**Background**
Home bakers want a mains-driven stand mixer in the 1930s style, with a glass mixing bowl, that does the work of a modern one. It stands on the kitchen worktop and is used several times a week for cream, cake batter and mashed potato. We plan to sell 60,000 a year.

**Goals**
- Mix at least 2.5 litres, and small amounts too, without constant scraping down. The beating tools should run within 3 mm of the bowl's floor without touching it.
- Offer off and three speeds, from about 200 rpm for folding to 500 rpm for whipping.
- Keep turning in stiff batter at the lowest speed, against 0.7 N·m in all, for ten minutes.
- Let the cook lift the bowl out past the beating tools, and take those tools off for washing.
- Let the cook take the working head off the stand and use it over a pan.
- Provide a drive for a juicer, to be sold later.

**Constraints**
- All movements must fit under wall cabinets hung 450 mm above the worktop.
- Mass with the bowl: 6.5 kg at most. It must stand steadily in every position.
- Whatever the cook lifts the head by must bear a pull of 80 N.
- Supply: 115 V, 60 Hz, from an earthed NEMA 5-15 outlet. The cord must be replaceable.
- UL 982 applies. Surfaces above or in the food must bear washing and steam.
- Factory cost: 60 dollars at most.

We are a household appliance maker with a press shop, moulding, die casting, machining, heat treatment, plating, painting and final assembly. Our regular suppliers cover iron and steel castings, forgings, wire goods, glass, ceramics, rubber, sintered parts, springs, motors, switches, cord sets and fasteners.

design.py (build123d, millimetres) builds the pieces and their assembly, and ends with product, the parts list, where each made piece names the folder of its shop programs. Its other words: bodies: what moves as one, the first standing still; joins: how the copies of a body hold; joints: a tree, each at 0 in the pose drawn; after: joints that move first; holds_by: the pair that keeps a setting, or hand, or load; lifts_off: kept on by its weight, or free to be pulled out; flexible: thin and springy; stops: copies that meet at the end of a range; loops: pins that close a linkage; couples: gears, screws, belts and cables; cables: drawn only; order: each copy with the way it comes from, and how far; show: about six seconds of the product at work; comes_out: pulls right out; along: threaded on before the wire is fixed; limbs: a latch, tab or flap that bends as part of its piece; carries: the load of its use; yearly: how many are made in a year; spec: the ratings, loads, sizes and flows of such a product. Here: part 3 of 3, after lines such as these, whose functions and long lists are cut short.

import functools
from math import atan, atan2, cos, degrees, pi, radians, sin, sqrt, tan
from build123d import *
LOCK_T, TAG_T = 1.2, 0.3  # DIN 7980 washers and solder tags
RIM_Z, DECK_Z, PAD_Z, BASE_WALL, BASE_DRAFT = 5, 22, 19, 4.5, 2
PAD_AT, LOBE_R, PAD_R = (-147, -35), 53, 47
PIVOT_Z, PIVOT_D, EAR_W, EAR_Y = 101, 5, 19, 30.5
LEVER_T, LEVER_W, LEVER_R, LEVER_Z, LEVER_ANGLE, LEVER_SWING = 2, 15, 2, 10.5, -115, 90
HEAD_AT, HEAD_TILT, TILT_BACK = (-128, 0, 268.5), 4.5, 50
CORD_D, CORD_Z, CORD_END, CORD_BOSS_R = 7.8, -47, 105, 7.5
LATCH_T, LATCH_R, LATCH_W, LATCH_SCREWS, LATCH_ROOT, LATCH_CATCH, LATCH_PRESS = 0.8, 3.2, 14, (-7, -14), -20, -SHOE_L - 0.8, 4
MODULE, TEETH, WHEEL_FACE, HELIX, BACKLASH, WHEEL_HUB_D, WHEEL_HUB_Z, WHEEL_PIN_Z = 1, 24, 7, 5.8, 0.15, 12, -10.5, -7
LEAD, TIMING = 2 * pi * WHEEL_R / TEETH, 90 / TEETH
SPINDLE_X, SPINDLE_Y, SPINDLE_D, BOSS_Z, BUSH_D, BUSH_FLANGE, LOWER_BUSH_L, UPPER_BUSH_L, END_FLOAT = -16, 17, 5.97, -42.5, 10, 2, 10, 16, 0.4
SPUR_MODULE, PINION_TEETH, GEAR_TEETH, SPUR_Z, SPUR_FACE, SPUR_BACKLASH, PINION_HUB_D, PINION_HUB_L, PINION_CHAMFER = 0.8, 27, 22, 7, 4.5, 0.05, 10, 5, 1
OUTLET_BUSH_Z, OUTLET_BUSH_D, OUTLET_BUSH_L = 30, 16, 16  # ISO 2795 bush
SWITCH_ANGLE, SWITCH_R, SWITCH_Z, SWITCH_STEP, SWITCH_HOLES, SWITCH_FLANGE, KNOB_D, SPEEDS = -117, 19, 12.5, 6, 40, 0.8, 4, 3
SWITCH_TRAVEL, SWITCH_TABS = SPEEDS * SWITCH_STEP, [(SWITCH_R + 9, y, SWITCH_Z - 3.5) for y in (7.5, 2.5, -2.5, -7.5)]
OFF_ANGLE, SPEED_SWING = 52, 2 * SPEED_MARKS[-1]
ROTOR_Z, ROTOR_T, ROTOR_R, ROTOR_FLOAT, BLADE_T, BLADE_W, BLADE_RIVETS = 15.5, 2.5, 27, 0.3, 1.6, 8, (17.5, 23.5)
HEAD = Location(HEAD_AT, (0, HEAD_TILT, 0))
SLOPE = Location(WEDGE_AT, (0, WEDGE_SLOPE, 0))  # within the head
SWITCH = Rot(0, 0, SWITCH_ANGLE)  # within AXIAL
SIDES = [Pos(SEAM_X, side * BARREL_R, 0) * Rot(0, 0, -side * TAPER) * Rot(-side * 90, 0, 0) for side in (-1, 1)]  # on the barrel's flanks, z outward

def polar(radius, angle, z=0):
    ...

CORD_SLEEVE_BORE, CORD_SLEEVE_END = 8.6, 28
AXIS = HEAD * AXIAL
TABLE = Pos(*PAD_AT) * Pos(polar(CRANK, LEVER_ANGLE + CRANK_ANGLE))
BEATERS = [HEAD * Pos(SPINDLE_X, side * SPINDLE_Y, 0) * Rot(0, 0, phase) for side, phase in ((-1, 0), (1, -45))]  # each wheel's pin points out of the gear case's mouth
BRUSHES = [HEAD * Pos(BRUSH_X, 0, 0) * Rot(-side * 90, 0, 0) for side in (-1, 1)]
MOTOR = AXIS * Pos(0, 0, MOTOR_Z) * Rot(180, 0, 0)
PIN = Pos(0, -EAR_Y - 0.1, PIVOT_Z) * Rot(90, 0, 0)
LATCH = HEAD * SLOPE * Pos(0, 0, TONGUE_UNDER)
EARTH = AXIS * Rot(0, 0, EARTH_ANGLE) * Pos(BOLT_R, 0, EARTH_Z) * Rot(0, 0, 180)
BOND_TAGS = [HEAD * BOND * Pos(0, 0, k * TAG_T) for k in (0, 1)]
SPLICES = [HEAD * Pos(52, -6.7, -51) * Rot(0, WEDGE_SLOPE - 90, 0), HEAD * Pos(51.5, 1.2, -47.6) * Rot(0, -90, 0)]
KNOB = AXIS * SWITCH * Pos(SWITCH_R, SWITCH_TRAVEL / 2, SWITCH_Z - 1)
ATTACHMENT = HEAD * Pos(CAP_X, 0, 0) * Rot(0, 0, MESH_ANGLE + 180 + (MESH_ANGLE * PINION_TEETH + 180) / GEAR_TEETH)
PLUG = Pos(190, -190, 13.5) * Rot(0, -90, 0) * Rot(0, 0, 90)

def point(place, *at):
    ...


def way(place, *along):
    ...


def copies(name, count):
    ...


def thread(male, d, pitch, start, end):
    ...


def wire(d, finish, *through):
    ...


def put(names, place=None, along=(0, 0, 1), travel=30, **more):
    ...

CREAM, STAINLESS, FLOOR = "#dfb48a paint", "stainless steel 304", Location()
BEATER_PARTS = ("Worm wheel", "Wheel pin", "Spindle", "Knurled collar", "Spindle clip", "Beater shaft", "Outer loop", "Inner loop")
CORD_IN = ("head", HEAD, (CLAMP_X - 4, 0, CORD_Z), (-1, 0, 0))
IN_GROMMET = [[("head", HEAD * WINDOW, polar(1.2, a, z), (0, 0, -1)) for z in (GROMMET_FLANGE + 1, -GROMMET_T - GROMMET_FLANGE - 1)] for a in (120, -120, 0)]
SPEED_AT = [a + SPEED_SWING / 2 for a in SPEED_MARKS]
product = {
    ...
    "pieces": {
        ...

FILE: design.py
        **{name: {"bought": f"button head screw ISO 7380 M{d} x {length}, stainless steel A2", "material": STAINLESS, "finish": "stainless steel", "grams": grams,
                  "threads": [thread(True, d, pitch, (0, 0, 0), (0, 0, -length))]} for name, d, pitch, length, grams in (
            ("Latch screw", 3, 0.5, 8, 0.7), ("Shoe screw", 3, 0.5, 6, 0.6), ("Housing screw", 2.5, 0.45, 8, 0.45), ("Plate screw", 2.5, 0.45, 4, 0.3), ("Handle front screw", 4, 0.7, 16, 2.2))},  # these show above the bowl
        **{name: {"bought": size} for name, size in {
            "Pivot clip": "DIN6799 4", "Spindle clip": "DIN6799 5", "Stop screw": "ISO4026 M6x14", "Worm screw": "ISO4026 M3x4",
            "Switch screw": "ISO7380 M3x6", "Cap seal": "ORING 20x1",
            "Gear case screw": "ISO4762 M4x12", "Motor screw": "ISO4762 M4x12", "Earth screw": "ISO4762 M4x8",
            "Handle rear screw": "ISO7380 M4x10", "Lever spring": "DIN137 M6", "Bearing nut": "ISO4035 M10x1",
            "Clamp screw": "ISO7380 M3x10", "Baffle screw": "ISO7380 M3x5", "Dowel": "ISO2338 4x10", "Lever rivet": "RIVET 2x4.1"}.items()}},

    "bodies": {
        "base": ["Base-1"],
        "column": ["Column-1", "Latch-1", "Latch stop-1", *copies("Latch screw", 2)],
        "head": [*[f"{name}-1" for name in (
            "Motor housing", "Switch housing", "Gasket", "Gear case", "Top cap", "Cap seal", "Handle", "Handle insert", "Handle front screw", "Handle rear screw", "Rating plate", "Plate screw", "Cord nut", "Cord sleeve", "Cord grip", "Shoe",
            "Motor frame", "Motor coils", "Felt seal", "Air baffle", "Cord clamp", "Lead grommet", "Attachment bush", "Tie plate", "Guard", "Stem collar", "Stem hub", "Thumb screw", "Speed switch")],
            *[copy for name, count in (("Gear case screw", 3), ("Housing screw", 2), ("Lock washer", 7), ("Brush cap", 2), ("Carbon brush", 2), ("Shoe screw", 4), ("Motor screw", 2), ("Dowel", 2), ("Earth tag", 3), ("Earth screw", 2),
                                       ("Upper bush", 2), ("Lower bush", 2), ("Switch screw", 2), ("Baffle screw", 2), ("Clamp screw", 2), ("Wire connector", 2)) for copy in copies(name, count)]],
        "armature": ["Motor rotor-1", "Worm-1", "Worm screw-1", "Fan-1"],
        "near beater": [*[f"{name}-1" for name in BEATER_PARTS], "Attachment pinion-1", "Wheel pin-3"],
        "far beater": [f"{name}-2" for name in BEATER_PARTS],
        "attachment": ["Attachment shaft-1", "Thrust washer-1", "Attachment clip-1"],
        "switch": ["Switch rotor-1", "Speed lever-1", *copies("Lever rivet", 2)],
        "slider": ["Switch slider-1"],
        "shift lever": ["Shift lever-1", "Turntable bearing-1", "Bearing nut-1"],
        "turntable": ["Turntable-1", "Turntable pin-1", "Bowl-1"]},
    "joins": [
        *[[foot, "Base-1", "press"] for foot in copies("Foot", 4)],
        ["Turntable pin-1", "Turntable-1", "stake"],
        ["Bowl-1", "Turntable-1", "rests"],
        ["Top cap-1", "Cap seal-1", "press"],
        ["Fan-1", "Motor rotor-1", "press"],
        ["Attachment clip-1", "Attachment shaft-1", "snap"],
        ["Cord sleeve-1", "Cord nut-1", "snap"],
        *[["Wheel pin-3", name, "press"] for name in ("Attachment pinion-1", "Spindle-1")],
        ["Handle-1", "Handle insert-1", "overmould"],
        *[[name, "Gear case-1", "press"] for name in (*copies("Upper bush", 2), *copies("Lower bush", 2), "Attachment bush-1", *copies("Dowel", 2))],
        *[[f"{a}-{k}", f"{b}-{k}", how] for k in (1, 2) for a, b, how in (
            ("Knurled collar", "Spindle", "press"), ("Wheel pin", "Worm wheel", "press"), ("Wheel pin", "Spindle", "press"),
            ("Outer loop", "Beater shaft", "weld"), ("Inner loop", "Beater shaft", "weld"), ("Inner loop", "Outer loop", "weld"))],  # TIG round the shaft, over its pin's end and along the crown's laps, in line with its square's flats; a spot weld where the two unbroken strips cross below
        *[[name, "Guard-1", "solder"] for name in ("Stem collar-1", "Stem hub-1", "Tie plate-1")]],  # torch brazed with cadmium-free silver
    "joints": [
        {"name": "tilt", "type": "hinge", "on": "base", "moves": "column", "at": [0, 0, PIVOT_Z], "axis": [0, 1, 0], "range": [0, TILT_BACK]},
        {"name": "release", "type": "slide", "on": "column", "moves": "head", "at": point(HEAD * SLOPE, -20, 0, 0), "axis": way(HEAD * SLOPE, -1, 0, 0), "range": [0, 70],
         "comes_out": True, "after": {"tilt": TILT_BACK, "latch": LATCH_PRESS}, "holds_by": "hand"},  # home, the latch holds it; the hand only while it slides
        {"name": "motor", "type": "hinge", "on": "head", "moves": "armature", "at": point(MOTOR, 0, 0, 0), "axis": way(HEAD, 1, 0, 0)},
        *[{"name": name, "type": "hinge", "on": "head", "moves": name, "at": point(place, 0, 0, BOSS_Z), "axis": way(HEAD, 0, 0, 1)} for name, place in zip(("near beater", "far beater"), BEATERS)],
        {"name": "attachment", "type": "hinge", "on": "head", "moves": "attachment", "at": point(ATTACHMENT, 0, 0, OUTLET_BUSH_Z), "axis": way(HEAD, 0, 0, 1)},
        {"name": "speed", "type": "hinge", "on": "head", "moves": "switch", "at": point(AXIS, 0, 0, ROTOR_Z), "axis": way(HEAD, -1, 0, 0), "range": [0, SPEED_SWING], "holds_by": ["Speed switch-1", "Switch slider-1"]},
        {"name": "slider", "type": "slide", "on": "head", "moves": "slider", "at": point(KNOB, 0, 0, 0), "axis": way(KNOB, 0, -1, 0), "range": [0, SWITCH_TRAVEL], "holds_by": ["Speed switch-1", "Switch slider-1"]},
        {"name": "shift", "type": "hinge", "on": "base", "moves": "shift lever", "at": [*PAD_AT, LEVER_Z], "axis": [0, 0, 1], "range": [0, LEVER_SWING], "holds_by": ["Lever spring-1", "Shift lever-1"]},
        {"name": "bowl", "type": "hinge", "on": "shift lever", "moves": "turntable", "at": point(TABLE, 0, 0, PAD_Z), "axis": [0, 0, 1], "lifts_off": True}],
    "loops": [{"between": ["switch", "slider"], "type": "slot", "at": point(KNOB, 0, 0, 5), "axis": way(HEAD, 1, 0, 0), "along": way(AXIS, *polar(1, SWITCH_ANGLE + SPEED_SWING / 2))}],
    "limbs": [{"name": "latch", "of": "Latch-1", "box": [[-70, -16, -6], [LATCH_ROOT, 16, 1]], "at": point(LATCH, LATCH_ROOT, 0, -LATCH_T / 2), "axis": [0, -1, 0], "range": [0, LATCH_PRESS]}],
    "stops": [
        {"joint": "tilt", "at": 0, "between": ["Column-1", "Stop screw-1"]},
        {"joint": "tilt", "at": TILT_BACK, "between": ["Column-1", "Base-1"]},
        {"joint": "release", "at": 0, "between": ["Shoe-1", "Column-1"]},
        *[{"joint": "speed", "at": at, "between": ["Speed lever-1", "Switch housing-1"]} for at in (0, SPEED_SWING)],
        *[{"joint": "slider", "at": at, "between": ["Switch slider-1", "Speed switch-1"]} for at in (0, SWITCH_TRAVEL)],
        {"joint": "latch", "at": LATCH_PRESS, "between": ["latch", "Latch stop-1"]},
        *[{"joint": "shift", "at": at, "between": ["Turntable bearing-1", "Base-1"]} for at in (0, LEVER_SWING)]],
    "couples": [*[{"follows": name, "drive": "motor", "ratio": side / TEETH, "between": [f"Worm wheel-{k}", "Worm-1"]} for name, side, k in (("near beater", 1, 1), ("far beater", -1, 2))],
                {"follows": "attachment", "drive": "near beater", "ratio": -PINION_TEETH / GEAR_TEETH, "between": ["Attachment shaft-1", "Attachment pinion-1"]}],
    "cables": [
        wire(CORD_D, "black rubber", CORD_IN, *[("head", HEAD, (CORD_END + x, 0, CORD_Z), (1, 0, 0)) for x in (7, CORD_SLEEVE_END + 1)], *[(body, FLOOR, at, along) for body, at, along in (
            ("head", (21.2, -1.6, 202.9), (0.75, -0.15, -0.66)), ("head", (31.7, -5, 184.7), (0.2, -0.16, -1)), ("head", (35, -8, 168), (0.2, -0.15, -1)), ("base", (52, -24, 92), (0.1, -0.2, -1)), ("base", (38, -68, 39), (-0.45, -0.65, -0.6)), ("base", (-7, -105, 5), (-0.6, -0.8, 0)),
            ("base", (-5, -152, 4), (0.7, -0.7, 0)), ("base", (60, -180, 4), (1, -0.3, 0)), ("base", (82, -225, 4), (-0.3, -1, 0)), ("base", (38, -242, 4), (-1, 0.5, 0)),  # a slack loop, bent no tighter than three diameters
            ("base", (0, -185, 4), (-0.6, 0.8, 0)), ("base", (-30, -134, 12), (-0.15, 1, 0.3)), ("base", (-2, -97, 22), (1, 0, 0)), ("base", (57, -113, 10), (0.8, -0.6, -0.2)))], ("base", PLUG, (0, 0, 46), (0, 0, -1))),
        # the cord's cores end in the pocket: live and neutral in the connectors, earth on the motor housing
        *[wire(2.7, finish, CORD_IN, ("head", splice, (0.8, 0, 0), (0, 0, 1)), ("head", splice, (0, 0, 9), (0, 0, 1))) for finish, splice in zip(("black plastic", "white plastic"), SPLICES)],
        wire(2.7, "green plastic", CORD_IN, ("head", HEAD, (54, 2, -52.5), (-1, 0.7, 0)), ("head", BOND_TAGS[1], (8, 0, TAG_T), (0.5, 0, -1))),
        # leads through the grommet: live to the switch, neutral to the field, earth on to the switch housing
        wire(1.8, "black plastic", ("head", SPLICES[0], (0, 0, 9), (0, 0, -1)), ("head", SPLICES[0], (1.5, 0, 0), (0, 0, -1)), *IN_GROMMET[0], ("head", AXIS, polar(32, -170, 44), polar(1, -80, -0.5)),
             ("head", AXIS * SWITCH, (32, SWITCH_TABS[-1][1], 22), (0, 0, -1)), ("head", AXIS * SWITCH, SWITCH_TABS[-1], (-1, 0, -0.5))),
        wire(1.8, "white plastic", ("head", SPLICES[1], (0, 0, 9), (0, 0, -1)), ("head", SPLICES[1], (1.5, 0, 0), (0, 0, -1)), *IN_GROMMET[1], ("head", AXIS, polar(22, 135, 48), polar(-1, 135))),
        wire(1.8, "green plastic", ("head", BOND_TAGS[1], (12, 0, TAG_T), (0, 0, 1)), ("head", HEAD, (52, 0, -53), (1, -1, 0)), *IN_GROMMET[2], ("head", AXIS, polar(28, 135, 40), (0, 0, -1)), ("head", EARTH, (12, 0, TAG_T), (0, 0, -1))),
        # a lead from each of the switch's speed tabs, soldered and sleeved, to its field tap
        *[wire(1.5, "red plastic", ("head", AXIS * SWITCH, tab, (1, 0, 0.5)), *[("head", AXIS * SWITCH, (32, tab[1], z), (0, 0, 1)) for z in (15, 34)], ("head", AXIS * SWITCH, (21, tab[1], 47), (-1, 0, 0))) for tab in SWITCH_TABS[:SPEEDS]]],
    "order": [  # the bearing nut and the worm, baffle, lever, latch, shoe and handle screws go in with thread locker
        put("Base-1"),
        put(copies("Foot", 4), FLOOR, (0, 0, -1)),
        put("Turntable bearing-1", FLOOR),
        put("Shift lever-1", FLOOR, (0, 0, -1)),
        put(["Bearing nut-1", "Lever spring-1"], FLOOR, (0, 0, -1)),
        put("Lever screw-1", FLOOR, (0, 0, -1)),
        {"group": "turntable", "steps": [put("Turntable-1"), put("Turntable pin-1", FLOOR, (0, 0, -1))]},
        put("@turntable", FLOOR),
        put("Bowl-1", FLOOR),  # in the kitchen it goes on last, with the head tipped back
        {"group": "head", "steps": [
            {"group": "drive", "steps": [
                put("Gear case-1"),
                put(copies("Upper bush", 2), HEAD, (0, 0, -1)),  # only entered: the lower bush drives it on until its flange seats
                put(copies("Lower bush", 2), HEAD, (0, 0, -1)),
                put("Attachment bush-1", HEAD),
                put(copies("Dowel", 2), AXIS),
                put("Attachment shaft-1", path=[way(HEAD, 0, 0, -21), way(HEAD, 45, 0, 0)]),
                put("Thrust washer-1", HEAD),
                put("Attachment clip-1", HEAD),
                put("Attachment pinion-1", path=[way(HEAD, 0, 0, -5), way(HEAD, 40, 0, 0)]),
                put(copies("Worm wheel", 2), HEAD, (1, 0, 0), 40),
                *[step for k in (1, 2) for step in (
                    {"group": f"spindle {k}", "steps": [put(f"Spindle-{k}"), put(f"Knurled collar-{k}", HEAD, travel=70)]},
                    put(f"@spindle {k}", HEAD, (0, 0, -1), 70),
                    put(f"Spindle clip-{k}", HEAD, (1, 0, 0)),
                    put(f"Wheel pin-{k}", BEATERS[k - 1], (1, 0, 0), 40))],
                put("Wheel pin-3", HEAD, (1, 0, 0)),
                put("Gasket-1", AXIS),  # after 25 g of food-grade grease, which isn't drawn
                put("Switch housing-1", AXIS),
                put(copies("Lock washer", 3), AXIS),
                put(copies("Gear case screw", 3), AXIS),
                put(["Speed switch-1", "Switch slider-1"], AXIS),
                put(copies("Switch screw", 2), AXIS),
                {"group": "switch", "steps": [put("Switch rotor-1"), put("Speed lever-1", AXIS), put(copies("Lever rivet", 2), AXIS)]},
                put("@switch", AXIS),
                put("Earth tag-1", AXIS),
                put("Lock washer-6", AXIS),
                put("Earth screw-1", AXIS),
                {"group": "motor", "steps": [put(["Motor frame-1", "Motor coils-1", "Motor rotor-1"]), put("Felt seal-1", MOTOR), put("Worm-1", MOTOR), put("Worm screw-1", HEAD)]},
                put("@motor", AXIS, travel=60, lead=LEAD, at=point(AXIS, 0, 0, 0)),  # wound in while a gauge in the square sockets holds the spindles 45 degrees apart; their timing spots show it afterwards
                put(["Lock washer-4", "Lock washer-5"], AXIS),
                put(copies("Motor screw", 2), AXIS),
                put("Air baffle-1", AXIS),
                put(copies("Baffle screw", 2), AXIS),
                put("Fan-1", AXIS)]},
            put("Motor housing-1"),
            put("Lead grommet-1", HEAD, (0, 0, -1)),
            {"group": "handle", "steps": [put("Handle insert-1"), put("Handle-1", HEAD, (1, 0, 0), 15)]},  # moulded round the insert
            put("@handle", HEAD, (1, 0, 1), 50),
            put("Handle rear screw-1", HEAD, (-1, 0, 0), 120),
            put("@drive", HEAD, (-1, 0, 0), 130),  # its three leads are drawn down through the grommet as it goes in
            put("Cord grip-1", HEAD, (1, 0, 0), 60),  # grip, nut and sleeve are slipped on the cord, which goes in with them
            put("Cord nut-1", HEAD, (1, 0, 0), 60),
            put("Cord sleeve-1", HEAD, (1, 0, 0), 60),
            *[put(names, HEAD, (0, 0, -1)) for names in ("Cord clamp-1", copies("Clamp screw", 2), "Earth tag-2", "Earth tag-3", "Lock washer-7", "Earth screw-2", "Wire connector-2", "Wire connector-1")],
            put("Shoe-1", HEAD * SLOPE, (0, 0, -1)),  # shuts the splices in before the head is turned over
            put(["Shoe screw-1", "Shoe screw-2"], HEAD * SLOPE, (0, 0, -1)),
            put(["Shoe screw-3", "Shoe screw-4"], HEAD * SLOPE, (1, 0, 0)),
            put("Handle front screw-1", HEAD),
            put("Cap seal-1", HEAD),
            put("Top cap-1", HEAD),
            put("Rating plate-1", HEAD, (0, -1, 0)),
            put(["Housing screw-1", "Plate screw-1"], HEAD * SIDES[0]),
            put("Housing screw-2", HEAD * SIDES[1]),
            *[put(f"{name}-{k + 1}", BRUSHES[k], travel=45) for k in (0, 1) for name in ("Carbon brush", "Brush cap")],
            {"group": "beaters", "steps": [
                put("Guard-1"), put("Tie plate-1", HEAD, travel=70), put("Stem hub-1", HEAD, travel=70), put("Stem collar-1", HEAD),
                *[step for k in (1, 2) for step in (
                    {"group": f"cage {k}", "steps": [put(f"Outer loop-{k}"), put(f"Inner loop-{k}", BEATERS[k - 1], (0, 1, 0), 40)]},
                    put(f"Beater shaft-{k}", HEAD, travel=60),
                    put(f"@cage {k}", HEAD, (0, 0, -1), 110))]]},
            put("@beaters", HEAD, (0, 0, -1), 40),
            put("Thumb screw-1", HEAD, (-1, 0, 0))]},
        {"group": "column", "steps": [put("Column-1"), *[put(names, LATCH, (0, 0, -1)) for names in ("Latch-1", "Latch stop-1", copies("Latch screw", 2))],
                                      put("@head", HEAD * SLOPE, (-1, 0, 0), 75)]},
        put("@column", FLOOR, travel=130),
        put("Pivot pin-1", PIN, travel=70),
        put("Pivot clip-1", FLOOR),
        put("Stop screw-1", FLOOR, (1, 0, 0)),
        put("Dome nut-1", FLOOR, (1, 0, 0)),
        put("Plug-1", FLOOR)],  # it hangs on the cord from the wiring of the head on
    "show": [
        {"move": {"tilt": TILT_BACK}, "seconds": 1},
        {"move": {"tilt": 0}, "seconds": 1},
        {"move": {"shift": 60, "speed": SPEED_AT[1]}, "seconds": 0.6},
        {"move": {"motor": 360 * TEETH, "bowl": 80}, "seconds": 1.4, "steady": True},
        {"move": {"speed": SPEED_AT[2]}, "seconds": 0.2},
        {"move": {"motor": 3 * 360 * TEETH, "bowl": 240}, "seconds": 1.8, "steady": True},
        {"move": {"speed": 0, "shift": 0}, "seconds": 0.5}],
    "carries": [{"on": ["Bowl-1"], "newtons": 25}],
    "spec": {"volts": 115, "watts": 120, "size": [None, None, 355],
             "loads": [{"joint": "near beater", "newton_metres": 0.4}, {"on": "Handle-1", "newtons": 100, "way": [0, 0, 1]}]}}
